Assembly fitters, packers and line inspectors often work bent or half crouched where no chair can stand. They need a seat that they wear: a chairless seat, carried behind both legs. It lets them sit down wherever they are, then stand up and walk on without taking it off. The wearer's own feet stay on the floor and keep the balance, while the seat takes the weight.

It is worn over work clothes for a whole shift, indoors at 0 to 40 °C, among dust, swarf and sweat, on smooth concrete. It must never need charging. The wearer changes the seat height by hand while standing. Walking must feel free, and nothing may scrape the floor or knock the other leg.

We make occupational aids in small series and sell them through dealers. The dealer fits each seat to its wearer and replaces worn parts with ordinary hand tools.

| Need | Target or limit |
|---|---|
| Rated wearer, whole weight on the seat | 150 kg |
| Overload | 1.5 times the rating, without breakage or lasting set |
| Mass, complete | 1.6 kg |
| Wearer's height | 170 to 185 cm |
| Lowest seat | at most 470 mm above the floor, thighs about level |
| Seat heights | at least 3, over at least 25° of knee bend |
| Walking | knee free to bend 60°; 20 mm clear of the floor |
| Width of the seat behind each thigh | at most 170 mm |
| Life | 50,000 sittings |
| Volume | 1,000 a year |

**Design reasoning**

**Where the weight goes**

Half of 150 kg on each leg is 736 N. The line from seat to foot leans a little, which makes it about 750 N. The sitter bears 230 mm behind the knee hinge, or 254 mm with the seat set for a long thigh, so the hinge must resist 750 N × 0.254 m = 190 N m. Nothing may need charging, and a seat needs only to hold, so I leave out drives and let the wearer do all the moving. There are no cables or hoses.

The first idea is a toothed lock in the hinge. Inside a boss of 14 mm radius its teeth would see 190 / 0.014 = 13.6 kN. I choose a triangle instead: a thigh bar under the seat, a strut down to the floor, and a prop between them. The prop pivots in the strut 59 mm from the hinge, and its line passes the hinge at 44.4 mm, so it carries 4.3 kN. That is the deepest seat; at the highest the lever grows to 59 mm and the force falls.

The prop's tip rolls along the underside of the bar until it meets a movable stop. Three places 16 mm apart give 52, 68 and 82° between bar and strut. Four lugs on the stop stand in windows of the bar. The thrust along the bar is 4.3 kN × cos 21° = 4.0 kN; shared evenly, that is 1 kN on some 40 mm² of each lug, or 25 MPa in shear.

A 3 × 7 × 3 bearing makes the tip roll quietly in walking, but cannot carry kilonewtons. It therefore floats on two small springs, 0.5 mm proud, and sinks 0.5 mm below the solid tip when the wearer sits. Its axle reaches into a groove in the bar's right wall, so the tip still meets the stop if the prop's spring breaks.

To change height, the wearer pinches a lever against a post. A roller presses on the bar, tilts the stop and draws the lugs. A sprung ball in the stop's tail, with 21 to 36 N, presses them back, and magnets mark the places.

**Getting the foot off the floor**

Seated, the strut rakes back 37° and its hinge stands 384 mm above the floor. Upright, with a 35 mm ball foot 480 mm below the hinge and 20 mm of clearance, the hinge must stand at 518 mm. The wearer's calf rises by only a few centimetres, so the strut has to climb along it.

A swinging link on a fixed pin is the simplest way, but a 78 mm link that folds 45° gains only 53 mm. So both the link and an upper bracket, which carry the calf shell, run on rollers in a groove along each side of the strut. The link runs 107 mm and then folds, as its lower rollers swing into a branch. The bracket travels 156 mm in all, and the strut swings 16° in behind the calf. The bracket's rollers are 45 mm apart, so that it does not cock.

One long spring lifts the strut. Strut, leg, prop and bar weigh about 7.5 N; the spring gives 15 N stowed and 49 N seated. Its 1.3 mm wire then sees 8 × 49 × 13.7 / (π × 1.3³) × 1.14 = 890 MPa, which calls for high-grade music wire.

**Fitting the wearer**

A lower leg is about a quarter of a person's height, so 15 cm of height means 37.5 mm of leg. The inner leg slides 40 mm in five places, held by a sprung latch with a thumb button. The seat pan has three sets of screw holes, 12 mm apart. The pan reaches 97 mm outward, where the thigh needs support, but only 52 mm inward, where the other leg passes; that makes left and right pans different.

Straps hold thigh, calf and shin, and a waist belt carries the legs of the standing wearer by two hangers. A TPU collar slides on the strut's neck.

**Metal or nylon**

Glass-filled nylon would be light and easy to mould. But where the inner leg enters the strut, 119.5 mm above the foot, the load bends it with 45 N m. With a section modulus of about 600 mm³ that is 75 MPa, and some 80 MPa with the compression. Damp glass-filled PA6 breaks not far above that, and creeps under a sitter. Milling from solid would give stronger alloys, but 2,000 struts a year with channels on two faces and branched rails are slow to cut. I die-cast strut, bar, inner leg, prop, stop and latch.

The usual alloy, A380, yields at about 160 MPa, and I estimate that the edges of holes and windows would reach this at about 1.25 times the rating. For 1.5 times, the alloy must yield at 160 × 1.5 / 1.25 = 192 MPa or more. I therefore take AlSi10MnMg, cast under vacuum and hardened to T6, and order it with a yield of at least 210 MPa. The hardening costs more and may warp the long parts, which are then straightened before their holes are cut, or the inner leg would jam in the strut.

Casting shapes them. The strut is an open section with channels front and rear, which the die halves form, while slides form the rails. The bar is a channel open below. Walls thin out where bending is low. Bush seats and most pivot holes are finished by cutting, and the bar's keeper groove is milled because the core of its channel could not withdraw past it.

Where loads are small or well spread I mould: pans and calf shells in tough PA6; bracket, link and lever in PA6-GF30; the strap clip in acetal. The rubber feet are pressed. A ball suits them because the strut's rake changes with every setting.

Knee and prop turn on hollow 8 mm pins of 42CrMo4 in lined bushes that run dry. The prop pin sees 2,150 N on 34 mm² at each shear plane, 63 MPa. The prop has about 77 mm² between its pivot and tip, so 56 MPa in compression. Bearings, bushes, dowels, clips, inserts, magnets, buckles and hook tape are bought.

**Putting it together**

The prop gets its springs and roller, and the stop its lever, magnets and ball. The stop goes into the bar, the pan is screwed on, and its skirts keep the stop's guide pin in. The prop's tip is then brought up beside the left wall and across into the keeper groove. The strut takes bushes, collar, inner leg, foot and latch; then the bar is set on it and both 8 mm pins are clipped. Return spring, rail bearings, bracket, link and shell follow, and the straps last. A dealer can free the shell by two clips, and the bar by two more and the hook of the prop's spring, and reaches the return spring after unscrewing the bracket's roller studs. Thread lock holds these, so that job is to be tested with hand tools. The feet are glued on and the bushes pressed in; how a dealer changes them is still to be worked out.

**Against the brief**

- Rated wearer: to be tested. The sections worked above reach about 80 MPa, and the castings yield at 210 or more.
- Overload: to be tested. I estimate the first local yield, at the edges of holes and windows, at 1.25 × 210 / 160 = 1.64 times the rating. Breakage should come only near twice, which is to be tested. A hard sit-down of the heaviest wearer may leave a small set; its peak load is to be measured, and any edge that yields must be thickened. Before release, the seat must pass a loading test at 225 kg.
- Mass: missed. Each leg adds up to 290 g for bar and pan, 253 strut, 129 inner leg, 97 prop and stop, 86 shell, 44 bracket and link and 20 belt: 919 g, so 1.84 kg. More metal for the overload would make this worse. Walls are already thin where bending is low, so I see no cheap way to shed 240 g and ask the buyer: may the seat weigh 1.84 kg?
- Wearer's height: to be tested. The lower leg has 40 mm against an estimated 37.5, which is close: if fittings at 170 and 185 cm fall short, the inner leg needs a sixth place. The pan moves 24 mm, and its 180 mm length must take up the rest. The calf strap closes only from 360 mm, so it does not hold a slim calf. For that, two straps 80 mm shorter, not in the model yet, are to lie in the box, and the dealer threads them through slot and clip instead. Each loses 80 mm at the top of its range, 470 mm, but only 40 at the bottom, where the fold runs back along the whole strap; so it closes from 320 to 390 mm. These straps are to be tried on slim calves before release, and a calf under 320 mm is still not held; that calls for another strap or clip, yet to be designed.
- Lowest seat: met, 417 mm at the longest leg, with the bar within 1° of level.
- Seat heights: met, three over 30°.
- Walking: knee bend met, 90° free even at the highest setting. Floor clearance is to be tested; I estimate 25 to 30 mm at the longest leg. So is the gap between the legs.
- Width: met, 149 mm over the pan.
- Life: to be tested. The return spring may tire, and feet and bushes wear. Edges of the castings see some 160 / 1.25 = 128 MPa at each rated sitting, so their fatigue must be worked out before release.
- Volume: not shown yet. Casting and moulding suit 2,000 legs a year, but the hours to finish and assemble them are to be added up.
- Charging: met, there is nothing to charge. Height by hand: met, with a light pinch on each leg, 36 N × 17.5 / 47 × 12 / 24 = 7 N besides the magnets' small pull.
- Dust, sweat and 0 to 40 °C: to be tested. The open channels have no seals and must shed dirt. The grip of the rubber feet on smooth concrete is to be tested too.

One more point stays open. The hinge lies behind the wearer's knee, so the pan slides along the thigh on rising, by my estimate about 100 mm. Wearers must try this over work clothes; if it chafes, the hinge must move nearer the knee, or the pan slide on its bar.

design.py (build123d, millimetres) builds the pieces and their assembly, and ends with product, the parts list, where each made piece names the folder of its shop programs. Part 1 of 3:

FILE: design.py
"""Chairless seat: two passive leg units that are worn behind the thighs and calves."""
import math

from build123d import *

# Each leg has X across it, Y forward and Z up its lower strut, with the knee hinge at the origin; points are (y, z).

FOOT_X, TOE_OUT, LEAN, RAKE = 100, 15, 8, 37
SEATED, KNEE_RANGE, STRIDE = 52, 120, 45  # angle between thigh bar and strut at the deepest setting, how far it opens, and how far a step bends it
SITTER, SEAT_Y = 150, -230  # the rated load in kg, and where it bears on the pans

# Moulding and fits
DRAFT, CAST_DRAFT, CORE_DRAFT = 0.6, 1.5, 1
ROOT_R = 0.7  # round the floors of cast panels
PLAY, OVERRUN, END_PLAY = 0.2, 0.4, 0.3  # a side in slides; at each end of a guide slot, so that its pin never takes the sitter; under a clip
RUNNING, SNUG, LEAD = 0.2, 0.1, 0.4  # on the diameter of holes in which a pin turns, and in which it only lies; the lead-in at their mouths
REAMED, PIN_PLAY = 0.02, 0.03  # interference of dowels and grooved pins in reamed aluminium; what a turned pin is under its bush or hole
FAR = 500

STRUT_X, HEAD_R, SHOULDER_ANGLE, EDGE_R = 13, 10.4, -50, 1.5
STRUT_BACK = [(-15, 0), (-23.5, -16), (-35.5, -38), (-39.8, -56), (-40.6, -72)]
STRUT_KINK = [(-40.6, -130, 200), (-39.4, -163, 40), (-35.4, -193, 40)]
BACK_Y, BACK_FROM = -32.2, -209
STRUT_FRONT = [(-8.4, -280), (-4.2, -205), (-1.2, -110), [(2.2, -56)]]
ANCHOR_EAR = (3.8, 9)  # round the anchor of the return spring: its radius, and how far up it runs out
NECK_Y, NECK_X, NECK_Z, MOUTH_Z, MOUTH_L = -9.8, 12.4, -314, -360, 11
FLANK_ROWS = [(-9, -9, -15.5), (-24, -16.5, -23), (-40, -25, -33), (-62, -29.5, -38.3), (-145, -29, -37.6), (-175, -30.5, -36), (-212, -25, -30.4), (-312, -26.5, -30.4)]  # z, and the y of the foot and of the top of its slope
FLANK_HEAD, FLANK_END, LOWER_BAND, RAIL_RIB = [(-1, -44.5, 2), (6, -11.5, 2), (-8, -10, 2)], -264, (-286, -309, -11.6), 1.5
WEB_AHEAD, WEB, WEB_TOP, WEB_END, RAMP_Z = 2.3, 1.4, -13, -146, -150
WAY_X, WAY_FLOOR, WAY_END = 8.1, -31.2, -197  # the channels of prop and return spring
BACK_WALL, BACK_THIN_FROM, NECK_WAY_X = 1.5, -242, 10.4  # below the latch the rear wall, and in the neck the sides, stand clear of the inner leg
TICKS, TICK_W, TICK_L, TICK_DEEP = (-244, -272, -300), 0.7, 10, 0.3
SEAM_W, SEAM_H = 3, 0.5
PIP_Z, PIP_D, PIP_H, PIP_FIELD = -353.5, 3, 0.8, (7, 12)

# The rail is a groove in each side of the strut. Bracket and link run down it on rollers as the wearer rises, which lifts the foot;
# then the link's lower rollers swing back into a branch, which folds the strut in behind the calf. The bracket so travels 156, and the foot ends 30 above the sole.
RAIL_AT, RAIL_TILT, RAIL_W, RAIL_DEEP = (-6.5, -50), 2, 7.3, 3
LINK_ALONG, RUN, FOLD = 106, 107, 45  # where the link stands on the rail under the sitter, how far it runs, and how far it folds
LINK_BASE, BRANCH = 17, 47  # between the rollers of the link; the branch runs on past the fold, which ends where the bracket lands on the link

# Pivots
KNEE_D, BUSH_D, BUSH_L, BUSH_TIGHT, BUSH_CORE = 8, 10, 6, 0.04, 9.2  # wrapped bushes 8 x 10 x 6, in seats that are cored and then reamed H7
SEAT_X, SEAT_R, SEAT_FLARE = 6.8, 7.5, (15, -45)  # the bosses of those seats, where they stand closest; outside, that of the prop flares into the rear edge from these angles
PIN_BORE, BORE_END = 4.5, 1.5  # both 8 mm pins are drilled hollow, to so far from the head
PROP_AT, PROP_PIN_D, PIVOT_D = (-24, -54), 8, 4
SHELL_AT, LINK_END = (42, -65), (67, -166)
PROP_ANCHOR, RETURN_ANCHOR_Z, ANCHOR_D, ANCHOR_L = (-24, -142), -308, 2.5, 22  # ISO 8740 grooved pins
GUIDE_Z, GUIDE_D, GUIDE_L = -204, 4, 10  # one of these from each side keeps the inner leg in

# Inner leg, collar and foot
LEG_Y, FOOT_Z, LEG_X, LEG_DEEP, LEG_END, LEG_EDGE_R = -21, -479.5, 8, 16.5, -4, 0.8
LEG_TOP, LEG_DRAFT = 284.5, 1
STEP, LENGTHS = 10, 5
LEG_WEB, RIB, RIB_PITCH, RIB_FROM = 1.2, 1.2, 10.4, -2.5
FLANGES = [1.3] * 5 + [1.5, 1.8, 2.1, 2.4, 2.7, 3.1, 3.5, 3.6, 3.6, 3.3, 2.9, 2.5, 2.2, 1.9, 1.6, 1.4, 1.3, 1.3]  # at each field of the truss; thickest where the leg enters the strut and bends most
RACK_RELIEF = (3.5, 6.9, 231, 281)  # a pocket before the guide groove: from and to in y, and in z
BALL_D, TREAD_Z, TREAD_R = 35, -7, 0.6
COLLAR_L, COLLAR_WALL, COLLAR_GRIP, COLLAR_R = 28, 2.2, 0.15, 3.5
COLLAR_LOW, COLLAR_UP = MOUTH_Z - 7, (21, 0)

# Length latch; points are from its pivot
LATCH_AT, LATCH_PIN_D, LATCH_X, LATCH_SWING = (-34.7, -215), 3, 7.8, 16
WEDGE_X, WEDGE_FROM = 12.6, (-35.8, -185)  # the boss that carries the latch, and bridges its window
LATCH_TOP, LATCH_END, LATCH_FACE, LATCH_KNEE = 15.6, -19.2, -3.8, -1
TOOTH = [(5.3, 11.4), (7.8, 9.9), (7.8, 13.6)]  # hooked, so that its load passes through the pivot
SHELF_Y, SHELF_TOP, SPIGOT_D, SPIGOT_H = -30.6, -222, 3.6, 0.8
BUTTON_Z, BUTTON_D, BUTTON_H, BUTTON_EDGES = -12, 14, 1.6, (0.3, 1)
BUTTON_SEAT_D, BUTTON_SHANK, BUTTON_BORE, BUTTON_FLOOR = 7, (7.05, 3.2), 5.3, 0.6

# Thigh bar, in its own frame: level, with the knee hinge at the origin; die-cast like the strut
BAR_X, BAR_WAY_X, BAR_L, BAR_TOP, BAR_LOW, TRACK = 17, 12.9, 288, 33, 9, 28.5
BOSS_R, HOOD_R, CROWN_Y, CROWN_ANGLE, ROOF = 14.3, 11, -78, 65, 1.8
BAR_BELLY = [(-20, -4.6), (-32, 0), (-57, 5.2)]
BAR_TAIL, BAR_END_TOP, BAR_END_WALL, BAR_EDGE_R = -279, 27, 1.6, 1.2
PANEL = [(-17, 17.2, 2), [(-42, 23.6)], (-68, 27, 2), (-72, 21.6, 2), (-120, 21.6, 2), (-120, 12, 2), [(-78, 11.8), (-52, 10)], (-26, 6, 7)]
REAR_PANEL = [(-123, 21.6, 2), (-200, 21.6, 2), (-208, 20, 2), (-253, 20, 2), (-256, 28.4, 2), (-276, 28.4, 2), (-285, 25.6, 1), (-285, 10.8, 1), (-240, 10.8), (-200, 14.6), (-155, 14.6), (-123, 12, 2)]  # under the pan
PANEL_DEEP = 2.3
RACK, RACK_RAMPS, MAGNET_STRIP, SCREW_PAD = (-152, -214), (14, 3), 8.6, 8  # the roof is thick where the lugs stand in it, round the magnets and at the screws
KEEPER_Z, KEEPER_W, KEEPER_X, KEEPER_Y, KEEPER_R = 25, 4, 15.2, (-78, -186), 10  # a milled groove in the right wall, in which the roller's axle keeps the prop on its track
SEAT_SCREWS, SCREW_D, SCREW_X, HIP_STEP, HIP_STEPS = (-228, -264), 4, 9, 12, 3  # three hip lengths
INSERT_D, INSERT_L = 5, 5  # the hole of an M4 heat-set insert, 0.5 under its knurl; the insert is drawn at this size, as melted in

# Prop, from its pivot along -Y
PROP_L, PROP_X, PROP_DEEP, HUB_R, TIP_R = 142, 6.6, 10.5, 7, 6
TIP_X, PROP_FLARE = 10.5, (-75, -134)  # wider where it bears on the stop
POCKETS, POCKET_FROM, POCKET_PITCH, POCKET_L, POCKET_H, PROP_WEB = 8, 16.5, 15.5, 13.6, 5.8, 1.5
HEEL_R, HEEL_ANGLE, HEEL_BOSS, HEEL_SLOT_X, HEEL_PIN_D = 14, 34, 2.4, 3.4, 2
ROLLER_BORE, ROLLER_D, ROLLER_W, ROLLER_RACES = 3, 7, 3, (4.3, 4.34)  # bearing 683
ROLLER_ANGLE, ROLLER_RISE, ROLLER_SINK, ROLLER_SLOT_X = 27, 0.5, 0.5, 1.8  # it can sink below the solid tip, which alone takes the sitter
TIP_SPRING_X, TIP_HOLE_D, TIP_HOLE_DEEP = 7.2, 2.7, 3.6
AXLE_L, AXLE_END = 24, 14.8  # the axle stands out to the right, into the keeper groove

# Angle stop, from its guide pin
STOP_L, STOP_BACK, STOP_X, STOP_TOP, STOP_LOW, STOP_PLATE, SPINE_X = 62, -4.2, 12.6, 4, -6, 2.2, 7
STOP_PITCH, SETTINGS, STOP_PIN_D, STOP_TILT = 16, 3, 4, 7
LUG_ROWS, LUG_L, LUG_X, LUG_W, LUG_R, LUG_LEAD = ((51, 4.3), (35, 3.7)), 6.5, 9.15, 6.6, 1.8, 0.3  # the back and the height of each pair
WINDOW_W, WINDOW_L, WINDOW_R = 7.1, 8, 2
TRAIL_L, TRAIL_X, BACK_UP = 25.4, 5.8, 2.4  # its tail ends the tilt, and lies before a cross wall of the bar at the deepest seat
PLUNGER_Y, PLUNGER_D, PLUNGER_FLOOR, PLUNGER_WALL = -17.5, 8, -12, 1.5  # a sprung ball in the tail presses the lugs into their windows
MAGNET_Y, MAGNET_D, MAGNET_T, MAGNET_SKIN = 6, 5, 2, 1.2  # disc magnets 5 x 2
LEVER_AT, LEVER_PIN_D, LEVER_ROLLER_Y, LEVER_X, LEVER_HUB, LEVER_ARM = (35, -1), 3, 47, 4.4, 3.3, 2.8
BLADE_L, BLADE_T, BLADE_ROOT, BLADE_SLANT, POST_Y, POST_T, POST_END = 24, 3, 5, 15, 41, 3.8, -25

# Bracket and link, each from its upper roller, with Z up the rail
CHEEK_X, CHEEK_R, ARM_WALL, ARM_TIP_R, ARM_TIP_X = (13.4, 16), 6, 2.2, 4.5, 6.7
ARM_FROM, ARM_ROOT, ARM_TAPER = 11, 30, (19, 40)
SPRING_AHEAD, RELIEF, HOOK_UP, HOOK_X, HOOK_R, HOOK_D, TONGUE = 10.3, 18.3, 31.5, 2, 3, 2.8, (6, 10)  # a tongue holds the return spring above the rollers, in a hole that takes the curve of its loop
LINK_BACK_FROM, LINK_TAPER, LINK_WAIST, LINK_EDGE_R = 24.5, (32, 67), (15, -15.4), 0.6
LINK_PIP, LINK_PIP_H = (14, -6), 0.5
# Roller studs are screwed into inserts in bosses of the cheeks. From under the head: the head, the relief, the thread and the journal, each as diameter and length
STUD_HEAD, STUD_RELIEF, STUD_THREAD, STUD_JOURNAL = (7.5, 1.8), (3.1, 1.4), (4, 3.9), (2.97, 3)
STUD_PITCH, STUD_KEY, STUD_X, STUD_BOSS_R = 0.7, (2, 1.4), 18.5, 5  # M4; the hexagon socket, across flats and deep; the face of the boss

# Calf shell, from its upper pivot; outlines are seen from WING_VIEW round the calf, as (distance from the spine, z)
SHELL_Y, SHELL_T, SHELL_DEEP, SHELL_ROWS, WING_VIEW = 6.6, 3.6, 88, ((-175, 52), (65, 67)), 60
SHELL_HALF = [(-12, 42), (18, 42, 40), (69, 60, 12), (97, 48, 12), (95, 27, 11), (66, 27, 25), (25, 17, 16), (12.5, -68, 90), (21, -108, 35), (79, -141, 15), (62, -174, 15), (5, -130, 9), (-12, -130)]
SHELL_FIELD, FIELD_DEEP, RIM_R = [(110, 71), (29, 42, 8), (21, 22, 30), (9.5, -68, 90), (15, -108, 12), (16, -128, 6), (75, -178), (110, -178)], 0.6, 1.2
# Its slots, seen from the side: centre and slant
CALF_AT, CALF_TILT, SHIN_AT, SHIN_TILT, SLOT_L, SLOT_W = (55.3, 42.3), -10, (45, -150.5), 48, 22, 5.3
STRAP_EYES, EYE_L, EYE_W, EYE_SLIT = [((32.5, 36), 106), ((30.5, -134), 56)], 16.5, 8.6, 1.8
KEYHOLE, KEYHOLE_D, KEY_NECK, KEY_TOP = (68.3, 35.5), 9.2, 5.4, (66, 44.3)
KEY_SEAT = (68, 44.3)  # the pull of the strap keeps the clip's stud in this notch
EAR_R, EAR_X, EAR_RAMPS = 5.5, (6.9, 10.6), (22, -12)

# Left seat pan, in the frame of the thigh bar; its outer side is -X
PAN_TOP, PAN_T = 37, 2.8
PAN_SECTION = [(-104, 21), (-80, 11.5), (-60, 5.8), (-40, 2), (-20, 0.2), (0, 0), (15, 0.3), (30, 3), (44, 7.5), (60, 14.5)]
PAN_DROP = [*[(y, 0, 0) for y in range(-144, -271, -18)], (-284, 1, 8), (-298, 4.4, 20), (-311, 11.5, 33), (-322, 20.5, 41), (-332, 30.5, 44)]  # y, drop, slope
PAN_PLAN = [(52, -145, 12), (-64, -145, 12), (-64, -212, 22), (-97, -242, 16), (-97, -273, 14), (-60, -293, 28), (-44, -326, 16), (30, -326, 16), (45, -293, 40), (52, -215, 60)]
VENT_D = 6
VENT_ROWS = {-280: (-52, -34, -17, 0, 16, 31), -263: (-60, -43, -27, 28), -246: (-68, -51, -33, 35), -229: (-43, -27, 28), -212: (-51, -33, 35), -195: (-43, -27, 28), -178: (-33, 35), -161: (-43, -27, 28)}
LIP_OVALS, OVAL, OVAL_DEEP = [(-27, -317), (13, -317)], (24, 8), 0.5
WING_OVAL, PAN_SEAM_X, PAN_SEAM_Y, PAN_SEAM_W, PAN_RIM_R = (-88, -258), 22, (-236, -284), 1, 1.1
PAD_Y, SKIRT_Y, SKIRT_LOW, SKIRT_T = (-152, -271), (-165, -311), 22, 2  # the skirts run on under the lip, and carry it
GATE_RELIEF = (5, 70, 0.4)  # in the pad, over the scar of the bar's gate: wide, long and deep
PAN_RIBS, PAN_RIB_FROM, PAN_RIB_PITCH, PAN_RIB_T = (-52, -52, -62, -52, -88, -92, -88), -169.5, 17, 1.8  # how far each runs out under the wing, between the rows of vents
THIGH_Y, THIGH_BARS, PAN_BAR_W, PAN_SLOT_W = -180, ((-61, 42), (49, 45)), 6, 3.6
HANGER_X, HANGER_Y, HANGER_Z, HANGER_SLOPE = -60, -224, 41.4, 15  # the slot of the belt's hanger, and how the pan slopes there
ROD_FIN = (9, 6.5)  # before that slot, width and depth: with the next rib it keeps the rod in the hem

# Straps, which lie round the limb as when worn. Shin and thigh straps are in two halves, each of which a ladder lock in the buckle holds at any length.
# The calf strap folds back at a clip for the inner keyhole. They close round a thigh of 400 to 770, a calf of 360 to 470 (320 to 390 with the spare strap, which is 80 shorter) and a shin of 220 to 350.
WEBBING, EYE_ANGLE, TUCK_R = 1, 35, 2
HEM_LAP, EYE_LAP = 22, 40  # sewn; a hem is doubled through its slot too
TAPE_L, TAPE_T = 28, 1.2  # the hook tape at the end of each fold grips anywhere on the strap's loop face
ROD_D, ROD_BORE = 6, 3.2  # a nylon spacer in each hem, which is then too thick for its slot
CALF_W, THIGH_W = 20, 38
LAPS = {"calf": 58, "tail": 30, "shin": 30, "thigh": 76, "belt": 30, "hanger": 90}  # how far each fold runs on past the last bend
CALF_X, CALF_TURNS, CALF_SKEW = (58.4, 50.4), [(-23, 41, -27), (38, 44, -26)], 2  # outside and inside the wing
CLIP_AT, CLIP_TURN = (64.4, 11.4), 12  # where the right clip's stud stands in its keyhole
SHIN_X, SHIN_TURN, SHIN_FRONT = (45.4, 35), (-17, 42, -18), 68
THIGH_TOP, THIGH_ROUND = 156, (-13, 86, -54)
TAIL_TURNS, TAIL_AT, TAIL_CREASE, TAIL_FOLD_R = [(-15, 27, -35), (-14.5, 75.5, 5)], (-10.3, 78.7), 37, 1.5
TAIL_BOW, TAIL_END = (30, -31, 30), (19, -85)
CLIP_W, CLIP_L, CLIP_T, CLIP_BAR, CLIP_SLOT, CLIP_STUD_Y = 31, 36, 3, 3.5, 2.6, -24
CLIP_STUD = (4.2, 5.6, 7.8, 1.4)  # its neck, the neck's length, its head, the head's height
# Side-release buckles with a ladder lock in each half: width, height, length, socket, slot, bar, wall, mouth
BUCKLES = {20: (26, 7.5, 48, 33, 3.2, 2.8, 1.3, 5), 25: (31, 8, 54, 37.5, 3.5, 3, 1.4, 5.5), 38: (43.5, 8.5, 71, 49, 4, 4, 1.5, 7.5)}

# The waist belt carries the legs of the standing wearer, each by a hanger that is hemmed into its pan, and folds over the belt to set the height
BELT_W, BELT_SIDE, BELT_FLAT, BELT_R, BELT_GAP = 25, 158, 90, 62, 16
HANGER_TURNS, HANGER_TOP, HANGER_R = [(-7, 81, -68), (-76, 199, 40)], (-36, 236), 1.8  # from its slot, level; it is slack while the wearer sits
HIP_RANGE = 90  # it swings on its hem as the wearer's hip straightens

# Springs: wire, outer diameter, active coils, free length
# The free length of a tension spring includes its two loops. Both are close wound, with an initial tension in N; the ends of the return spring are coned down to small loops, which bend less.
RETURN_SPRING, RETURN_TENSION, RETURN_LOOP = (1.3, 15, 52, 84), 5, 7  # 15 N with the foot stowed, twice the weight that it holds up, and 49 N under the sitter
RETURN_WIRE = "music wire EN 10270-1 DH, 2140 MPa"
PROP_SPRING, PROP_TENSION = (0.8, 6.4, 72, 68), 3  # 5 to 13 N
TIP_SPRING, LATCH_SPRING, STOP_SPRING = (0.3, 2.5, 6, 6.6), (0.5, 5, 5, 10.6), (0.9, 7.4, 3.5, 12.2)
# DIN 6799 clips for each pin: groove, outside, thickness; and the pins' heads
CLIPS = {8: (6, 12, 0.7), 4: (3.2, 7, 0.6)}
HEADS, PIN_EDGE = {8: (12, 1.6), 4: (6, 1.2)}, 0.4


def sin(angle):
    return math.sin(math.radians(angle))


def cos(angle):
    return math.cos(math.radians(angle))


def tan(angle):
    return math.tan(math.radians(angle))


def polar(radius, angle, centre=(0, 0)):
    return (centre[0] + radius * cos(angle), centre[1] + radius * sin(angle))


def bearing_of(start, end):
    return math.degrees(math.atan2(end[1] - start[1], end[0] - start[0]))


def opposite(side, a, b):
    """The angle of a triangle that lies opposite this side."""
    return math.degrees(math.acos((a**2 + b**2 - side**2) / (2 * a * b)))


def turned(point, angle):
    return polar(math.hypot(*point), bearing_of((0, 0), point) + angle)


def along_rail(along, ahead=0):
    """The point that lies so far down the rail, and so far ahead of its middle."""
    return polar(ahead, -RAIL_TILT, polar(along, -90 - RAIL_TILT, RAIL_AT))


def on_rail(z, ahead=0):
    """The point at height z that lies so far ahead of the rail's middle."""
    return RAIL_AT[0] + (z - RAIL_AT[1]) * tan(RAIL_TILT) + ahead / cos(RAIL_TILT), z


def seen_from_rail(point, along):
    """A point of the strut, in the frame of a roller that stands so far down the rail."""
    y, z = along_rail(along)
    return turned((point[0] - y, point[1] - z), RAIL_TILT)


# What follows from the sizes
BAR_TURN = 90 - SEATED
PIVOT_IN_BAR = turned(PROP_AT, -BAR_TURN)
PROP_RISE = math.degrees(math.asin((TRACK - TIP_R - PIVOT_IN_BAR[1]) / PROP_L))
PROP_SWING = KNEE_RANGE - PROP_RISE + math.degrees(math.asin((TRACK - TIP_R - turned(PROP_AT, KNEE_RANGE - BAR_TURN)[1]) / PROP_L))
STOP_AT = (PIVOT_IN_BAR[0] - PROP_L * cos(PROP_RISE) - STOP_L, TRACK - STOP_TOP)
CUP_LIP = polar(TIP_R, 138, (STOP_L, STOP_TOP - TIP_R))
TRAIL_HEEL = (-TRAIL_L, (STOP_TOP - TRAIL_L * sin(STOP_TILT)) / cos(STOP_TILT))
STOP_TRAVEL, LEG_TRAVEL = STOP_PITCH * (SETTINGS - 1), STEP * (LENGTHS - 1)
LATCH_HEEL = (SHELF_Y - LATCH_AT[0] + LATCH_END * sin(LATCH_SWING)) / cos(LATCH_SWING)
HIGH_TIP = (STOP_AT[0] + STOP_L + STOP_TRAVEL, TRACK - TIP_R)
HIGH_SEAT = bearing_of((0, 0), HIGH_TIP) + opposite(PROP_L, math.hypot(*HIGH_TIP), math.hypot(*PROP_AT)) - bearing_of((0, 0), PIVOT_IN_BAR) % 360
ROLLER_OUT = (TIP_R - ROLLER_D / 2) / cos(ROLLER_ANGLE - PROP_RISE)
HEEL_AT = polar(HEEL_R, HEEL_ANGLE)
LEVER_ROLLER = (LEVER_ROLLER_Y, STOP_TOP - ROLLER_D / 2 - PLAY)
POCKET_FLOOR = LEVER_ROLLER[1] - ROLLER_D / 2 - 0.05
LEVER_SWING = BLADE_SLANT + math.degrees(math.asin((POST_Y + (LEVER_AT[1] - POST_END) * tan(CAST_DRAFT) - BLADE_T / 2 - LEVER_AT[0]) / BLADE_L))
LINK_AT, ARM_TIP, LINK_TIP = along_rail(LINK_ALONG), seen_from_rail(SHELL_AT, 0), seen_from_rail(LINK_END, LINK_ALONG)
HOOK_AT, RETURN_ANCHOR = along_rail(-HOOK_UP, SPRING_AHEAD), on_rail(RETURN_ANCHOR_Z, SPRING_AHEAD)
SHELL_SPAN, SHELL_TURN = math.dist(SHELL_AT, LINK_END), bearing_of(SHELL_AT, LINK_END) + 90
HOOD_END = SHOULDER_ANGLE + KNEE_RANGE - BAR_TURN
LEG_BACK = LEG_Y - LEG_DEEP / 2 - PLAY
COLLAR_TRAVEL = NECK_Z - COLLAR_LOW - COLLAR_L
STUD_L = STUD_RELIEF[1] + STUD_THREAD[1] + STUD_JOURNAL[1]
FOLDED_TIP = turned(LINK_TIP, -FOLD)
BRACKET_TRAVEL = LINK_ALONG + RUN - FOLDED_TIP[1] - math.sqrt(SHELL_SPAN**2 - (FOLDED_TIP[0] - ARM_TIP[0]) ** 2) + ARM_TIP[1]
BRACKET_BASE = LINK_ALONG + RUN - BRACKET_TRAVEL - 2 * CHEEK_R
FLANK_X, ANCHOR_TOP = STRUT_X - RAIL_DEEP, RETURN_ANCHOR_Z + ANCHOR_EAR[0] + ANCHOR_EAR[1]
PIN_GRIPS = {"knee": (KNEE_D, 2 * BAR_X), "prop": (PROP_PIN_D, 2 * STRUT_X), "shell": (PIVOT_D, 2 * EAR_X[1])}
STANDING = (Align.CENTER, Align.CENTER, Align.MIN)


def outline(plane, points):
    """A closed outline through corners (u, v) or (u, v, radius); points in a list lie on a curve between their neighbours."""
    corners = [p[0] if isinstance(p, list) else p for p in points]
    if sum(a[0] * b[1] - a[1] * b[0] for a, b in zip(corners, corners[1:] + corners[:1])) < 0:
        points = [p[::-1] if isinstance(p, list) else p for p in reversed(points)]
    with BuildSketch(plane) as sketch:
        with BuildLine():
            for before, here, after in zip(points[-1:] + points, points, points[1:] + points[:1]):
                if isinstance(here, list):
                    (ThreePointArc if len(here) == 1 else Spline)(before[:2], *here, after[:2])
                elif not isinstance(after, list):
                    Line(here[:2], after[:2])
        make_face()
        for corner in points:
            if isinstance(corner, tuple) and len(corner) == 3:
                fillet(sketch.vertices().sort_by_distance(corner[:2])[0], corner[2])
    return sketch.sketch


def both_sides(plane, half):
    return outline(plane, half + [(-p[0], *p[1:]) for p in reversed(half)])


def tapering(plane, half, at, start, end, draft):
    """A strip about the middle from start to end, which has that half width at "at" and widens by the draft."""
    return both_sides(plane, [(half + (v - at) * tan(draft), v) for v in (start, end)])


def slab(points, left, right):
    """A side view, drawn across the leg from left to right."""
    with BuildPart() as part:
        extrude(outline(Plane.YZ.offset(left), points), right - left, dir=(1, 0, 0))
    return part.part


def shaped(points, width):
    """The solid that has this side view and this plan or end view."""
    with BuildPart() as part:
        add(slab(points, -FAR / 4, FAR / 4))
        extrude(width, FAR, both=True, mode=Mode.INTERSECT)
    return part.part


def cross_pin(at, d, left, right):
    with BuildPart() as pin:
        with BuildSketch(Plane.YZ.offset(left)):
            with Locations(at):
                Circle(d / 2)
        extrude(amount=right - left)
    return pin.part


def led_in(at, d, inside, face):
    """A cross hole from inside out through the face at x = face, with a lead-in there."""
    half = [(0, inside), (d / 2, inside), (d / 2, face - LEAD), (d / 2 + LEAD, face), (d / 2 + LEAD, face + 3), (0, face + 3)]
    with BuildPart() as hole:
        revolve(outline(Plane((0, *at), (0, 1, 0), (0, 0, -1)), half), Axis((0, *at), (1, 0, 0)))
    return hole.part


def led_pocket(d, deep):
    """A round pocket that goes down from the origin, with a lead-in."""
    with BuildPart() as pocket:
        revolve(outline(Plane.XZ, [(0, -deep), (d / 2, -deep), (d / 2, -LEAD), (d / 2 + LEAD, 0), (0, 0)]), Axis.Z)
    return pocket.part


def drafted_post(wide, long, r, high):
    """A post with rounded corners that stands on the origin, and narrows by the draft of a core."""
    with BuildPart() as post:
        for z in (0, high):
            less = z * tan(CORE_DRAFT)
            with BuildSketch(Plane.XY.offset(z)):
                RectangleRounded(wide - 2 * less, long - 2 * less, r - less)
        loft(ruled=True)
    return post.part


def mirrored(solids):
    return [solid.mirror(Plane.YZ) for solid in solids]


def both_ways(solids):
    return [*solids, *mirrored(solids)]


def rail_groove():
    """On the right side: straight, with a branch that is an arc about the place where the link folds."""
    r, end, down = RAIL_W / 2, LINK_ALONG + RUN + LINK_BASE, -90 - RAIL_TILT
    pivot = along_rail(LINK_ALONG + RUN)
    inner, outer, folded = LINK_BASE - r, LINK_BASE + r, polar(LINK_BASE, down - BRANCH, pivot)
    mouth = down - math.degrees(math.asin(r / inner))
    side = [
        along_rail(0, -r), [along_rail(-r)], along_rail(0, r), along_rail(end, r), [polar(r, down + 45, along_rail(end))], polar(outer, down, pivot),
        [polar(outer, down - BRANCH / 2, pivot)], polar(outer, down - BRANCH, pivot), [polar(r, down - BRANCH - 90, folded)], polar(inner, down - BRANCH, pivot),
        [polar(inner, (down - BRANCH + mouth) / 2, pivot)], (*polar(inner, mouth, pivot), 1),
    ]
    return slab(side, FLANK_X, STRUT_X + 2)


def strut_flanks():
    """On the right side: one from the head to the branch of the rail, and a short one below that; bosses stand round the prop's bush and the guide pin."""
    out, rib, back, (top, end, front) = STRUT_X + 2, -RAIL_W / 2 - RAIL_RIB, -50, LOWER_BAND
    above, below = (polar(SEAT_R, angle, PROP_AT) for angle in SEAT_FLARE)
    with BuildPart() as flanks:
        for z, foot, crest in FLANK_ROWS:
            past = crest + (crest - foot) * (out - STRUT_X) / RAIL_DEEP
            add(outline(Plane.XY.offset(z), [(FLANK_X, 20), (FLANK_X, foot), (out, past), (out, 20)]))
        loft(ruled=True)
        with BuildSketch(Plane.YZ):
            add(outline(Plane.XY, [(back, FLANK_END), (*on_rail(FLANK_END, rib), 2), (*on_rail(FLANK_HEAD[0][1], rib), 4), *FLANK_HEAD, (back, FLANK_HEAD[-1][1])]))
            add(outline(Plane.XY, [(back, top), (front, top, 2), (front, end, 2), (back, end)]))
            add(outline(Plane.XY, [polar(-back, SEAT_FLARE[0] + 90, above), above, [polar(SEAT_R, 0, PROP_AT)], below, polar(-back, SEAT_FLARE[1] - 90, below), (back, PROP_AT[1])]), mode=Mode.SUBTRACT)
            with Locations((LEG_Y + GUIDE_D, GUIDE_Z)):
                SlotCenterToCenter(2 * GUIDE_D, 2 * GUIDE_D, mode=Mode.SUBTRACT)
        extrude(amount=out + 1, mode=Mode.INTERSECT)
        fillet(flanks.faces().filter_by(Axis.X).group_by(Axis.X)[0].edges(), ROOT_R)
    return flanks.part.solids()


def strut_side_cuts():
    """Rail, flanks and cored holes of the strut's right side."""
    inside, out, ahead = SEAT_X - 1, STRUT_X + 2, 20
    return [
        rail_groove(),
        *strut_flanks(),
        slab([(ahead, ANCHOR_TOP), (NECK_Y + 1, ANCHOR_TOP), (NECK_Y - 0.1, NECK_Z - 1), (ahead, NECK_Z - 1)], FLANK_X + PLAY, out),
        slab([(ahead, NECK_Z), (-3 * ahead, NECK_Z), (-3 * ahead, MOUTH_Z - 1), (ahead, MOUTH_Z - 1)], NECK_X, out),
        *[cross_pin(at, BUSH_CORE, inside, out) for at in ((0, 0), PROP_AT)],
        led_in(LATCH_AT, LATCH_PIN_D + RUNNING, inside, WEDGE_X - 0.6),
    ]


def strut_front_ways():
    """The channels of the return spring and of the inner leg, which is wider in the neck and deeper below the latch."""
    top, step, end, thin = WEB_TOP - WEB, WEB_END - WEB, MOUTH_Z + MOUTH_L, BACK_Y + BACK_WALL
    spring = [(20, top + 0.6), on_rail(top, WEB_AHEAD), on_rail(step - 2, WEB_AHEAD), (20, step - 2.6)]
    leg = [(20, step + 0.5), on_rail(step, WEB_AHEAD), (LEG_BACK, RAMP_Z - WEB), (LEG_BACK, BACK_THIN_FROM), (thin, BACK_THIN_FROM - 8), (thin, end + 3), (LEG_BACK, end), (20, end - 1)]
    neck = [(20, NECK_Z - 2), (thin, NECK_Z - 3), (thin, end + 3), (20, end + 2)]
    ways = (spring, WAY_X, -7), (leg, LEG_X + PLAY, LEG_BACK), (neck, NECK_WAY_X, thin)
    return [shaped(side, tapering(Plane.XY, half, at, -40, 30, CORE_DRAFT)) for side, half, at in ways]


def strut_seats():
    """Inside the right wall, the bosses that carry the bushes; that of the knee runs on to the front, and that of the prop to the web.
    Their draft opens from there to the rear, so that the prop and its heel swing clear, and its hub runs between the ends of the bushes."""
    (y, z), ahead, web = PROP_AT, BOSS_R, WEB_AHEAD - WEB / 2
    knee = [(0, SEAT_R), [(-SEAT_R, 0)], (0, -SEAT_R), (ahead, -SEAT_R - 0.3), (ahead, SEAT_R + 0.3)]
    prop = [(y, z + SEAT_R), [(y - SEAT_R, z)], (y, z - SEAT_R), on_rail(z - SEAT_R - 0.5, web), on_rail(z + SEAT_R + 0.5, web)]
    return [
        shaped(side, outline(Plane.XY, [(SEAT_X + (at - v) * tan(CORE_DRAFT), v) for v in (ahead, -40)] + [(FLANK_X, -40), (FLANK_X, ahead)]))
        for side, at in ((knee, HEAD_R), (prop, on_rail(z, web)[0]))
    ]


def strut_rear_ways():
    """The channel of the prop and the window of the latch."""
    z, inner, back = LATCH_AT[1], LEG_BACK + 1, WEB_AHEAD - WEB
    prop = [(-50, 20), (20, 20), (20, WEB_TOP + 3), on_rail(WEB_TOP, back), on_rail(WEB_END, back), (WAY_FLOOR, RAMP_Z), (WAY_FLOOR, WAY_END + 14), (BACK_Y, WAY_END + 6), (BACK_Y, WAY_END), (-50, WAY_END - 1)]
    top, end = z + LATCH_TOP + PLAY, z + LATCH_END - 0.8
    window = [(inner, top), (-50, top + 0.3), (-50, end - 0.3), (SHELF_Y, end), (SHELF_Y, SHELF_TOP), (inner, SHELF_TOP + 0.1)]
    with BuildPart() as latch_room:
        add(shaped(window, tapering(Plane.XY, LATCH_X + PLAY, inner, -60, 0, -CORE_DRAFT)))
        with BuildSketch(Plane.XZ.offset(-SHELF_Y)):
            with Locations((0, z + BUTTON_Z)):
                Circle(SPIGOT_D / 2)
        extrude(amount=SPIGOT_H, taper=10, mode=Mode.SUBTRACT)
    with BuildPart() as prop_room:
        add(shaped(prop, tapering(Plane.XY, WAY_X, 0, -60, 30, -CORE_DRAFT)))
        add(both_ways(strut_seats()), mode=Mode.SUBTRACT)
    return [prop_room.part, latch_room.part]


def strut_mouth():
    room = 2 * PLAY + 2 * (MOUTH_L + 1) * tan(DRAFT)
    with BuildPart() as bore:
        for rise, more, taper in ((MOUTH_L + 2, 0, DRAFT), (1.5 + LEAD, 1 + LEAD, 45)):
            with BuildSketch(Plane.XY.offset(MOUTH_Z - 1)):
                with Locations((0, LEG_Y)):
                    RectangleRounded(2 * (LEG_X + more) + room, LEG_DEEP + 2 * more + room, LEG_EDGE_R + PLAY + more)
            extrude(amount=rise, taper=taper)
    return bore.part


def make_strut_casting():
    """From the knee hinge; the prop lies in its rear channel, the return spring and the inner leg in its front one."""
    side = [
        polar(HEAD_R, SHOULDER_ANGLE), [(0, HEAD_R)], polar(HEAD_R, 115), STRUT_BACK[:-1], STRUT_BACK[-1], *STRUT_KINK, (BACK_Y, BACK_FROM, 30),
        (BACK_Y, MOUTH_Z), (NECK_Y, MOUTH_Z), (NECK_Y, NECK_Z + 1), polar(ANCHOR_EAR[0], -70, RETURN_ANCHOR), [polar(ANCHOR_EAR[0], 0, RETURN_ANCHOR)],
        polar(ANCHOR_EAR[0], 35, RETURN_ANCHOR), (NECK_Y + 0.6, ANCHOR_TOP), *STRUT_FRONT, polar(BOSS_R, SHOULDER_ANGLE),
    ]
    face, end, root = LATCH_AT[0] + LATCH_FACE, LATCH_AT[1] + LATCH_END - 3, BACK_Y + 1.2
    wedge = [(root, WEDGE_FROM[1]), WEDGE_FROM, (face, LATCH_AT[1] + LATCH_KNEE, 8), (face, end, 1), (root, end - 0.8)]
    with BuildPart() as strut:
        add(slab(side, -STRUT_X, STRUT_X))
        sides = strut.faces().filter_by(Axis.X).edges()
        fillet([e for e in sides if e.center().Y < -20 and e.center().Z > MOUTH_Z + 1], EDGE_R)
        add(shaped(wedge, tapering(Plane.XY, WEDGE_X - 0.2, BACK_Y, -45, -25, 3)))
        with BuildSketch(Plane.XZ.offset(-BACK_Y)):  # the ridge that the collar stops at
            with Locations((0, NECK_Z + SEAM_W / 2)):
                Rectangle(2 * (STRUT_X - EDGE_R) - 0.4, SEAM_W)
        extrude(amount=SEAM_H)
        with BuildSketch(Plane.XZ.offset(-BACK_Y)):  # a line with three cross marks, which runs on down the neck to the field round the pip
            with Locations(*[(0, tick) for tick in TICKS]):
                Rectangle(TICK_L, TICK_W)
            with Locations((0, (TICKS[0] + NECK_Z) / 2 + 3)):
                Rectangle(TICK_W, TICKS[0] - NECK_Z - 2)
            with Locations((0, (NECK_Z + PIP_Z) / 2)):
                Rectangle(TICK_W, NECK_Z - PIP_Z - 2)
            with Locations((0, PIP_Z + 1)):
                Rectangle(*PIP_FIELD)
        extrude(amount=-TICK_DEEP, mode=Mode.SUBTRACT)
        with BuildSketch(Plane.XZ.offset(-BACK_Y - TICK_DEEP)):
            with Locations((0, PIP_Z)):
                Circle(PIP_D / 2)
        extrude(amount=PIP_H + TICK_DEEP, taper=5)
        for cut in (*strut_front_ways(), *strut_rear_ways(), strut_mouth(), *both_ways(strut_side_cuts())):
            add(cut, mode=Mode.SUBTRACT)
    return strut.part


def make_strut():
    with BuildPart() as strut:
        add(make_strut_casting())
        add(both_ways([led_in(at, BUSH_D, SEAT_X - 1, STRUT_X) for at in ((0, 0), PROP_AT)]), mode=Mode.SUBTRACT)
        add(both_ways([led_in((LEG_Y, GUIDE_Z), GUIDE_D - REAMED, WAY_X - 1, STRUT_X)]), mode=Mode.SUBTRACT)
        for at, face in ((PROP_ANCHOR, FLANK_X), (RETURN_ANCHOR, FLANK_X + PLAY)):
            add(both_ways([led_in(at, ANCHOR_D - REAMED, WAY_X - 1, face)]), mode=Mode.SUBTRACT)
    return strut.part


def leg_pocket(flange):
    """One field of the truss, from the leg's left side."""
    room = LEG_DEEP / 2 - flange
    lean = RIB / 2 / sin(bearing_of((0, 0), (RIB_PITCH, 2 * room)))
    with BuildPart() as pocket:
        corners = [(-room, lean - RIB_PITCH, 1), (room - 2 * room * lean / RIB_PITCH, 0, 1), (-room, RIB_PITCH - lean, 1)]
        extrude(outline(Plane.YZ.offset(-LEG_X), corners), LEG_X - LEG_WEB / 2, taper=3)
        fillet(pocket.faces().sort_by(Axis.X)[-1].edges(), 0.5)
    return pocket.part


def make_inner_leg():
    """From the centre of the foot; pocketed from both sides, with a rack and two guide grooves at its top."""
    half, guide = LEG_DEEP / 2, GUIDE_Z - FOOT_Z - LEG_TRAVEL / 2
    rack = []
    for k in range(LENGTHS):
        z, floor = LATCH_AT[1] - FOOT_Z - k * STEP, LATCH_AT[0] + TOOTH[1][0] - LEG_Y + PLAY
        lip = TOOTH[0][1] + (LATCH_AT[0] + TOOTH[0][0] - LEG_Y + half + 1) * tan(-bearing_of(*TOOTH[:2]))
        rack.append([(floor, z + TOOTH[1][1] - 0.15), (floor, z + TOOTH[2][1] + 0.25), (-half - 1, z + LATCH_TOP - PLAY), (-half - 1, z + lip - 0.03)])
    with BuildPart() as pockets:
        for k, flange in enumerate(FLANGES):
            add(Pos(0, 0, RIB_FROM + k * RIB_PITCH) * Rot(180 * k, 0, 0) * leg_pocket(flange))
        extrude(both_sides(Plane.YZ.offset(-LEG_X), [(half, LEG_END + 2.5), (half, guide - LEG_TRAVEL / 2 - 5)]), LEG_X, taper=3, mode=Mode.INTERSECT)
        with BuildSketch(Plane.YZ.offset(-LEG_WEB / 2)):  # the groove of the guide pin, which leaves the web whole
            with Locations((0, guide)):
                SlotCenterToCenter(LEG_TRAVEL + 2 * OVERRUN - RUNNING, GUIDE_D + RUNNING, rotation=90)
        extrude(amount=-LEG_X, taper=-CAST_DRAFT)
        back, front, low, high = RACK_RELIEF
        extrude(outline(Plane.YZ.offset(-LEG_X), [(back, low, 1), (front, low, 1), (front, high, 1), (back, high, 1)]), LEG_X - LEG_WEB / 2, taper=3)
    with BuildPart() as leg:
        with BuildSketch(Plane.YZ):
            with Locations((0, (LEG_TOP + LEG_END) / 2)):
                RectangleRounded(LEG_DEEP, LEG_TOP - LEG_END, 2)
        extrude(amount=LEG_X, both=True, taper=LEG_DRAFT)
        fillet(leg.faces().filter_by(Axis.X).edges(), LEG_EDGE_R)
        for notch in rack:
            extrude(outline(Plane.YZ, notch), LEG_X, both=True, taper=-CAST_DRAFT, mode=Mode.SUBTRACT)
        add([pockets.part, pockets.part.mirror(Plane.YZ)], mode=Mode.SUBTRACT)
    return leg.part


def foot_socket():
    with BuildPart() as socket:
        with BuildSketch(Plane.XY.offset(LEG_END)):
            RectangleRounded(2 * LEG_X + 0.1, LEG_DEEP + 0.1, LEG_EDGE_R)
        extrude(amount=BALL_D)
    return socket.part


def make_foot():
    with BuildPart() as foot:
        Sphere(BALL_D / 2)
        with Locations((0, 0, TREAD_Z)):
            Torus(math.sqrt(BALL_D**2 / 4 - TREAD_Z**2) + TREAD_R / 3, TREAD_R, mode=Mode.SUBTRACT)
        add(foot_socket(), mode=Mode.SUBTRACT)
    return foot.part


def collar_room():
    """Narrowest at the top, where it grips the neck; the pip of the strut runs in its groove."""
    deep, flare = NECK_Y - BACK_Y, 2 * (COLLAR_L + 1) * tan(DRAFT) - 2 * COLLAR_GRIP
    with BuildPart() as room:
        with BuildSketch(Plane.XY.offset(-1)):
            RectangleRounded(2 * NECK_X + flare, deep + flare, 0.6)
        extrude(amount=COLLAR_L + 2, taper=DRAFT)
        with BuildSketch(Plane.XY.offset(-1)):
            with Locations((0, -deep / 2)):
                Rectangle(PIP_D + 2, 2 * PIP_H + 0.6)
        extrude(amount=PIP_Z + PIP_D / 2 - COLLAR_LOW + 1, taper=DRAFT)
    return room.part


def make_collar():
    with BuildPart() as collar:
        with BuildSketch():
            RectangleRounded(2 * (NECK_X + COLLAR_WALL), NECK_Y - BACK_Y + 2 * COLLAR_WALL, COLLAR_R)
        extrude(amount=COLLAR_L, taper=DRAFT)
        fillet(collar.edges().group_by(Axis.Z)[-1], 0.7)
        add(collar_room(), mode=Mode.SUBTRACT)
    return collar.part


def make_latch_casting():
    side = [(LATCH_FACE, LATCH_END, 0.6), (LATCH_HEEL, LATCH_END), (3.1, -3), (4.9, TOOTH[0][1] / 2), *TOOTH, (4.8, LATCH_TOP - 1), (0.2, LATCH_TOP - 0.1, 0.6), (LATCH_FACE, LATCH_KNEE, 8)]
    with BuildPart() as latch:
        extrude(outline(Plane.YZ, side), LATCH_X, both=True, taper=CAST_DRAFT)
    return latch.part


def make_latch():
    with BuildPart() as latch:
        add(make_latch_casting())
        add(led_in((0, 0), LATCH_PIN_D - REAMED, -FAR, LATCH_X), mode=Mode.SUBTRACT)
        with BuildSketch(Plane.XZ):
            with Locations((0, BUTTON_Z)):
                Circle(BUTTON_SEAT_D / 2)
        extrude(amount=10, both=True, mode=Mode.SUBTRACT)
    return latch.part


def make_button():
    """From the face under its head; the spring stands in its bore."""
    (d, length), (lead, round_off) = BUTTON_SHANK, BUTTON_EDGES
    half = [(0, BUTTON_FLOOR), (BUTTON_BORE / 2, BUTTON_FLOOR), (BUTTON_BORE / 2, -length), (d / 2 - lead, -length), (d / 2, lead - length), (d / 2, 0), (BUTTON_D / 2, 0), (BUTTON_D / 2, BUTTON_H, round_off), (0, BUTTON_H)]
    with BuildPart() as button:
        revolve(outline(Plane.XZ, half), Axis.Z)
    return button.part


def bar_way():
    """The channel of the thigh bar; its roof is the track of the prop, and a cross wall backs up the stop."""
    end, wall = BAR_END_WALL - BAR_L, STOP_AT[0] - TRAIL_L - OVERRUN
    side = [
        polar(BOSS_R + 4, HOOD_END), polar(HOOD_R, HOOD_END), [polar(HOOD_R, (HOOD_END + CROWN_ANGLE) / 2)], polar(HOOD_R, CROWN_ANGLE), [(CROWN_Y / 2, TRACK - 3.8)], (CROWN_Y + 2, TRACK),
        (wall, TRACK), (wall - 0.3, BAR_LOW + 3), (wall - BACK_UP + 0.3, BAR_LOW + 3), (wall - BACK_UP, TRACK), (BAR_TAIL, TRACK), (end, BAR_END_TOP - 1.2), (end - 0.8, -20), (BOSS_R + 4, -20),
    ]
    return shaped(side, tapering(Plane.XZ, BAR_WAY_X, TRACK, -30, 40, -CORE_DRAFT))


def bar_windows():
    """Two pairs, with rounded corners, take the lugs of the stop at each setting"""
    first, window = STOP_AT[0] + LUG_ROWS[-1][0] + WINDOW_L / 2 - 0.05, drafted_post(WINDOW_W, WINDOW_L, WINDOW_R, BAR_TOP - TRACK + 2)
    return [Pos(side * LUG_X, first + k * STOP_PITCH, TRACK - 1) * window for side in (-1, 1) for k in range(SETTINGS + 1)]


def bar_panel(side):
    with BuildPart() as panel:
        add(slab(side, BAR_X - PANEL_DEEP, BAR_X + 2))
        fillet(panel.faces().sort_by(Axis.X)[0].edges(), ROOT_R)
    return panel.part


def bar_side_cuts():
    """Panels, cored knee hole and the slot that guides the stop, on the right side."""
    out, z, r = BAR_X + 2, STOP_AT[1], (STOP_PIN_D + RUNNING) / 2
    back, front = STOP_AT[0] - 3 * OVERRUN, STOP_AT[0] + STOP_TRAVEL + OVERRUN - RUNNING / 2
    slot = [(back, z - r), (front, z - r), [(front + r, z)], (front, z + r), (back, z + r), [(back - r, z)]]
    return [*[bar_panel(side) for side in (PANEL, REAR_PANEL)], cross_pin((0, 0), KNEE_D - 0.8, BAR_WAY_X - 1, out), slab(slot, BAR_WAY_X - 1, out)]


def make_bar_casting():
    """A channel that is open below, and straddles the strut at the knee. The pan lies on the rack and on two pads."""
    top, magnets = TRACK + ROOF, [STOP_AT[0] + MAGNET_Y + k * STOP_PITCH for k in range(SETTINGS + 1)]
    side = [
        polar(BOSS_R, 235), [(BOSS_R, 0)], polar(BOSS_R, CROWN_ANGLE), [(CROWN_Y / 2, top - 3.7)], (CROWN_Y, top), (RACK[0] + RACK_RAMPS[0], top, 20), (RACK[0], BAR_TOP, 20), (RACK[1], BAR_TOP, 3),
        (RACK[1] - RACK_RAMPS[1], top, 3), (BAR_TAIL, top, 8), (0.3 - BAR_L, BAR_END_TOP, 3), (-BAR_L, BAR_LOW), (CROWN_Y - 32, BAR_LOW), BAR_BELLY[::-1],
    ]
    with BuildPart() as bar:
        add(slab(side, -BAR_X, BAR_X))
        fillet([e for e in bar.faces().filter_by(Axis.X).edges() if e.center().Z > BAR_LOW + 1 or e.center().Y > 0], BAR_EDGE_R)
        with BuildSketch(Plane.XY.offset(top)):
            with Locations(*[(0, y) for y in SEAT_SCREWS]):
                RectangleRounded(2 * (BAR_X - BAR_EDGE_R - PLAY), SCREW_PAD, 2)
        extrude(amount=BAR_TOP - top, taper=3)
        with BuildSketch(Plane.XY.offset(top)):
            with Locations((0, (magnets[0] + magnets[2]) / 2)):
                SlotCenterToCenter(2 * STOP_PITCH, MAGNET_STRIP, rotation=90)
        extrude(amount=BAR_TOP - top, taper=3)
        for cut in (bar_way(), *bar_windows(), *both_ways(bar_side_cuts())):
            add(cut, mode=Mode.SUBTRACT)
        with Locations(*[(0, y, BAR_TOP) for y in magnets]):  # pockets for the magnets, which draw the stop to its settings
            add(led_pocket(MAGNET_D + SNUG, BAR_TOP - TRACK - MAGNET_SKIN), mode=Mode.SUBTRACT)
    return bar.part

def make_thigh_bar():
    with BuildPart() as bar:
        add(make_bar_casting())
        add(both_ways([led_in((0, 0), KNEE_D, BAR_WAY_X - 1, BAR_X)]), mode=Mode.SUBTRACT)
        with BuildSketch(Plane.XY.offset(KEEPER_Z)):
            with Locations((KEEPER_X - KEEPER_R, sum(KEEPER_Y) / 2)):
                SlotCenterToCenter(KEEPER_Y[0] - KEEPER_Y[1], 2 * KEEPER_R, rotation=90)
        extrude(amount=KEEPER_W / 2, both=True, mode=Mode.SUBTRACT)
        with Locations(*[(side * SCREW_X, y, BAR_TOP) for side in (-1, 1) for y in SEAT_SCREWS]):  # tapped M4
            add(led_pocket(SCREW_D, BAR_TOP - TRACK + 1), mode=Mode.SUBTRACT)
    return bar.part


def prop_slots():
    """The forks for the roller and for the hook of the spring"""
    tip = [(-PROP_L - 10, -8), (3.2 - PROP_L, -8), (3.7 - PROP_L, 10), (-PROP_L - 10, 10)]
    heel = [(-0.3, -8), (20, -8), (20, 12), (-0.8, 12)]
    return [shaped(tip, tapering(Plane.XZ, ROLLER_SLOT_X, -3, -9, 11, CAST_DRAFT)), shaped(heel, tapering(Plane.XZ, HEEL_SLOT_X, -6, -9, 13, CAST_DRAFT))]


def roller_plane():
    """At the centre of the prop's tip, with Z the way that the roller rises."""
    return Plane((0, -PROP_L, 0), (1, 0, 0), (0, -sin(ROLLER_ANGLE), cos(ROLLER_ANGLE)))


def make_prop_casting():
    with BuildPart() as prop:
        with BuildSketch(Plane.YZ):
            with Locations((-PROP_L / 2, 0)):
                Rectangle(PROP_L, PROP_DEEP)
            Circle(HUB_R)
            Rectangle(HUB_R, HUB_R, align=(Align.MAX, Align.MAX))
            with Locations((-PROP_L, 0)):
                Circle(TIP_R)
            with Locations(polar(HEEL_R / 2, HEEL_ANGLE)):
                SlotCenterToCenter(HEEL_R, 2 * HEEL_BOSS, rotation=HEEL_ANGLE)
        extrude(amount=TIP_X + 1, both=True, taper=1)
        extrude(both_sides(Plane.XY, [(PROP_X, 2 * HEEL_R), (PROP_X, PROP_FLARE[0]), (TIP_X, PROP_FLARE[1]), (TIP_X, -PROP_L - 2 * TIP_R)]), 2 * HEEL_R, both=True, mode=Mode.INTERSECT)
        for side in (1, -1):
            with BuildSketch(Plane((side * TIP_X, 0, 0), (0, 1, 0), (-side, 0, 0))):
                with Locations(*[(-POCKET_FROM - k * POCKET_PITCH, 0) for k in range(POCKETS)]):
                    RectangleRounded(POCKET_L, POCKET_H, 1.4)
            extrude(amount=TIP_X - PROP_WEB / 2, taper=3, mode=Mode.SUBTRACT)
        fillet(prop.faces().filter_by(Axis.X).filter_by(lambda face: abs(face.center().X) < PROP_WEB).edges(), 0.8)
        with BuildSketch(Plane.YZ):  # the cored pivot hole, and the slot in which the roller's axle floats
            Circle(PROP_PIN_D / 2 - 0.6)
            with Locations(polar(ROLLER_OUT + (ROLLER_RISE - ROLLER_SINK) / 2, 90 + ROLLER_ANGLE, (-PROP_L, 0))):
                SlotCenterToCenter(ROLLER_RISE + ROLLER_SINK, ROLLER_BORE, rotation=90 + ROLLER_ANGLE)
        extrude(amount=TIP_X, both=True, taper=-CAST_DRAFT, mode=Mode.SUBTRACT)
        for slot in prop_slots():
            add(slot, mode=Mode.SUBTRACT)
    return prop.part


def make_prop():
    point = TIP_HOLE_D / 2 / tan(59)
    with BuildPart() as prop:
        add(make_prop_casting())
        add([led_in((0, 0), PROP_PIN_D, -FAR, PROP_X), led_in(HEEL_AT, HEEL_PIN_D - REAMED, -FAR, PROP_X)], mode=Mode.SUBTRACT)
        with Locations(*[roller_plane().location * Pos(side * TIP_SPRING_X, 0, -TIP_HOLE_DEEP) for side in (-1, 1)]):  # seats of the tip springs
            Cylinder(TIP_HOLE_D / 2, 2 * TIP_R, align=STANDING, mode=Mode.SUBTRACT)
            Cone(TIP_HOLE_D / 2, 0, point, rotation=(180, 0, 0), align=STANDING, mode=Mode.SUBTRACT)
    return prop.part


def stop_pocket():
    """The room of the lever's arm, on whose floor its roller rests."""
    floor, back = POCKET_FLOOR, LEVER_AT[0] - LEVER_HUB - 1
    front = LEVER_ROLLER_Y + ROLLER_D / 2 + 0.8
    with BuildPart() as pocket:
        with BuildSketch(Plane.XY.offset(floor)):
            with Locations((0, (back + front) / 2)):
                RectangleRounded(2 * (LEVER_X + PLAY), front - back, 0.8)
        extrude(amount=STOP_TOP + 0.5 - floor, taper=-2)
    return pocket.part


def plunger_bore():
    with BuildPart() as bore:
        with BuildSketch(Plane.XY.offset(PLUNGER_FLOOR)):
            with Locations((0, PLUNGER_Y)):
                Circle(PLUNGER_D / 2 - 0.1)
        extrude(amount=STOP_TOP - PLUNGER_FLOOR, taper=-1)
    return bore.part


def make_stop_casting():
    """The front lugs stand flush with the lip of the cup: if they are out of their windows, the prop pushes on them, and so lifts them into the next."""
    tip, under = (STOP_L, STOP_TOP - TIP_R), STOP_TOP - STOP_PLATE
    lip, floor, back = CUP_LIP, POCKET_FLOOR, LEVER_AT[0] - LEVER_HUB - 0.8
    side = [(0, STOP_TOP), (STOP_BACK + 0.3, STOP_TOP - 0.8), (STOP_BACK, lip[1]), (STOP_BACK + 0.3, STOP_LOW, 1.5), (STOP_L - TIP_R - 0.2, STOP_LOW, 1), polar(TIP_R, 178, tip), [polar(TIP_R, 158, tip)], lip, (lip[0] - 0.05, STOP_TOP)]
    plan = both_sides(Plane.XZ, [(STOP_X - 0.25, STOP_LOW - 1), (STOP_X, lip[1]), (STOP_X - 0.1, STOP_TOP + 1)])
    heel, low = TRAIL_HEEL, PLUNGER_FLOOR - PLUNGER_WALL
    trail = [(-2, STOP_TOP - 0.6), heel, (0.1 - TRAIL_L, -3), (PLUNGER_Y - TRAIL_X + 0.3, low, 1), (PLUNGER_Y + TRAIL_X - 0.3, low, 1), (PLUNGER_Y + TRAIL_X, STOP_LOW + 2, 1), (-2, STOP_LOW + 2)]
    with BuildPart() as stop:
        add(shaped(side, plan))
        add(shaped(trail, both_sides(Plane.XZ, [(TRAIL_X - 0.4, low - 1), (TRAIL_X, heel[1]), (TRAIL_X - 0.1, STOP_TOP)])))
        add(plunger_bore(), mode=Mode.SUBTRACT)
        with BuildSketch(Plane.XY.offset(STOP_LOW - 0.5)):  # cored from below: beside the spine, under the lugs and under the magnets
            with Locations(*[(s * (SPINE_X + 6), 17) for s in (-1, 1)]):
                RectangleRounded(12, 26, 1.5)
            with Locations(*[(s * LUG_X, 45.5) for s in (-1, 1)]):
                RectangleRounded(3.6, 14, 1.5)
        extrude(amount=under - STOP_LOW + 0.5, taper=2, mode=Mode.SUBTRACT)
        with BuildSketch(Plane.XY.offset(STOP_LOW - 0.5)):
            with Locations((0, 16.5)):
                RectangleRounded(2 * SPINE_X - 4.4, 24, 1.5)
        extrude(amount=under - STOP_LOW - 0.7, taper=3, mode=Mode.SUBTRACT)
        for y, high in LUG_ROWS:
            with Locations(*[(s * LUG_X, y + LUG_L / 2, STOP_TOP) for s in (-1, 1)]):
                add(drafted_post(LUG_W, LUG_L, LUG_R, high))
            chamfer(stop.edges().filter_by_position(Axis.Z, STOP_TOP + high - 0.01, STOP_TOP + high + 0.01), LUG_LEAD)
        add(stop_pocket(), mode=Mode.SUBTRACT)
        with BuildSketch(Plane.XY.offset(floor)):  # the window of the lever's blade
            with Locations((0, (back + POST_Y) / 2)):
                Rectangle(2 * LEVER_X + 0.3, POST_Y - back - 0.2)
        extrude(amount=STOP_LOW - floor - 1, taper=-CAST_DRAFT, mode=Mode.SUBTRACT)
        with BuildSketch(Plane.XY.offset(STOP_LOW)):  # the finger post
            with Locations((0, POST_Y + 0.1 + POST_T / 2)):
                RectangleRounded(2 * LEVER_X + 1, POST_T, 1)
        extrude(amount=POST_END - STOP_LOW, taper=CAST_DRAFT)
        with Locations(*[(0, MAGNET_Y + k * STOP_PITCH, STOP_TOP) for k in (0, 1)]):
            add(led_pocket(MAGNET_D + SNUG, MAGNET_T + 0.1), mode=Mode.SUBTRACT)
    return stop.part


def make_stop():
    """Both its pins slip in: the bar's walls keep the lever's, and the pan's skirts the guide pin."""
    with BuildPart() as stop:
        add(make_stop_casting())
        for at, d in (((0, 0), STOP_PIN_D), (LEVER_AT, LEVER_PIN_D)):
            add(led_in(at, d + SNUG, -FAR, STOP_X), mode=Mode.SUBTRACT)
    return stop.part


def lever_fork():
    """The slot in which the lever's roller turns"""
    root, reach = LEVER_ROLLER[0] - LEVER_AT[0] - ROLLER_D / 2 - 0.4, 2 * ROLLER_D
    return shaped([(root, -reach), (root + reach, -reach), (root + reach, reach), (root, reach)], tapering(Plane.XY, ROLLER_W / 2 + PLAY, root, 0, 2 * reach, DRAFT))


def make_lever():
    """From its pivot; a blade for the finger, and a forked arm for the roller."""
    roller, tip = (LEVER_ROLLER[0] - LEVER_AT[0], LEVER_ROLLER[1] - LEVER_AT[1]), polar(BLADE_L, -90 - BLADE_SLANT)
    blade = [polar(BLADE_ROOT / 2, -BLADE_SLANT), polar(BLADE_ROOT / 2, 180 - BLADE_SLANT), polar(BLADE_T / 2, 180 - BLADE_SLANT, tip), [polar(BLADE_T / 2, -90 - BLADE_SLANT, tip)], polar(BLADE_T / 2, -BLADE_SLANT, tip)]
    with BuildPart() as lever:
        with BuildSketch(Plane.YZ):
            Circle(LEVER_HUB)
            add(outline(Plane.XY, blade))
            with Locations((roller[0] / 2, roller[1] / 2)):
                SlotCenterToCenter(math.hypot(*roller), 2 * LEVER_ARM, rotation=bearing_of((0, 0), roller))
        extrude(amount=LEVER_X, both=True, taper=DRAFT)
        add([lever_fork(), led_in((0, 0), LEVER_PIN_D + RUNNING, -FAR, LEVER_X), led_in(roller, ROLLER_BORE + SNUG, -FAR, LEVER_X)], mode=Mode.SUBTRACT)
    return lever.part


def edge_between(start, end, way):
    """The ends of the straight edge from the round of a cheek to the round of an arm's tip; way is 1 for the upper edge."""
    angle = bearing_of(start, end) + way * math.degrees(math.acos((CHEEK_R - ARM_TIP_R) / math.dist(start, end)))
    return polar(CHEEK_R, angle, start), polar(ARM_TIP_R, angle, end)


def inside_edge(edge, way, y):
    """The point at y on the inner face of the wall along that edge, or on the edge itself if way is 0."""
    slope = bearing_of(*edge)
    return y, edge[0][1] + (y - edge[0][0]) * tan(slope) - way * ARM_WALL / cos(slope)


def arm_plan(taper, reach=FAR):
    return both_sides(Plane.XY, [(CHEEK_X[1], -reach), (CHEEK_X[1], taper[0]), (ARM_TIP_X, taper[1]), (ARM_TIP_X, reach)])


def arm_bosses(base):
    """Round the inserts of two roller studs, on the right side."""
    return [cross_pin((0, -z), 2 * STUD_BOSS_R, CHEEK_X[1] - 1, STUD_X) for z in (0, base)]
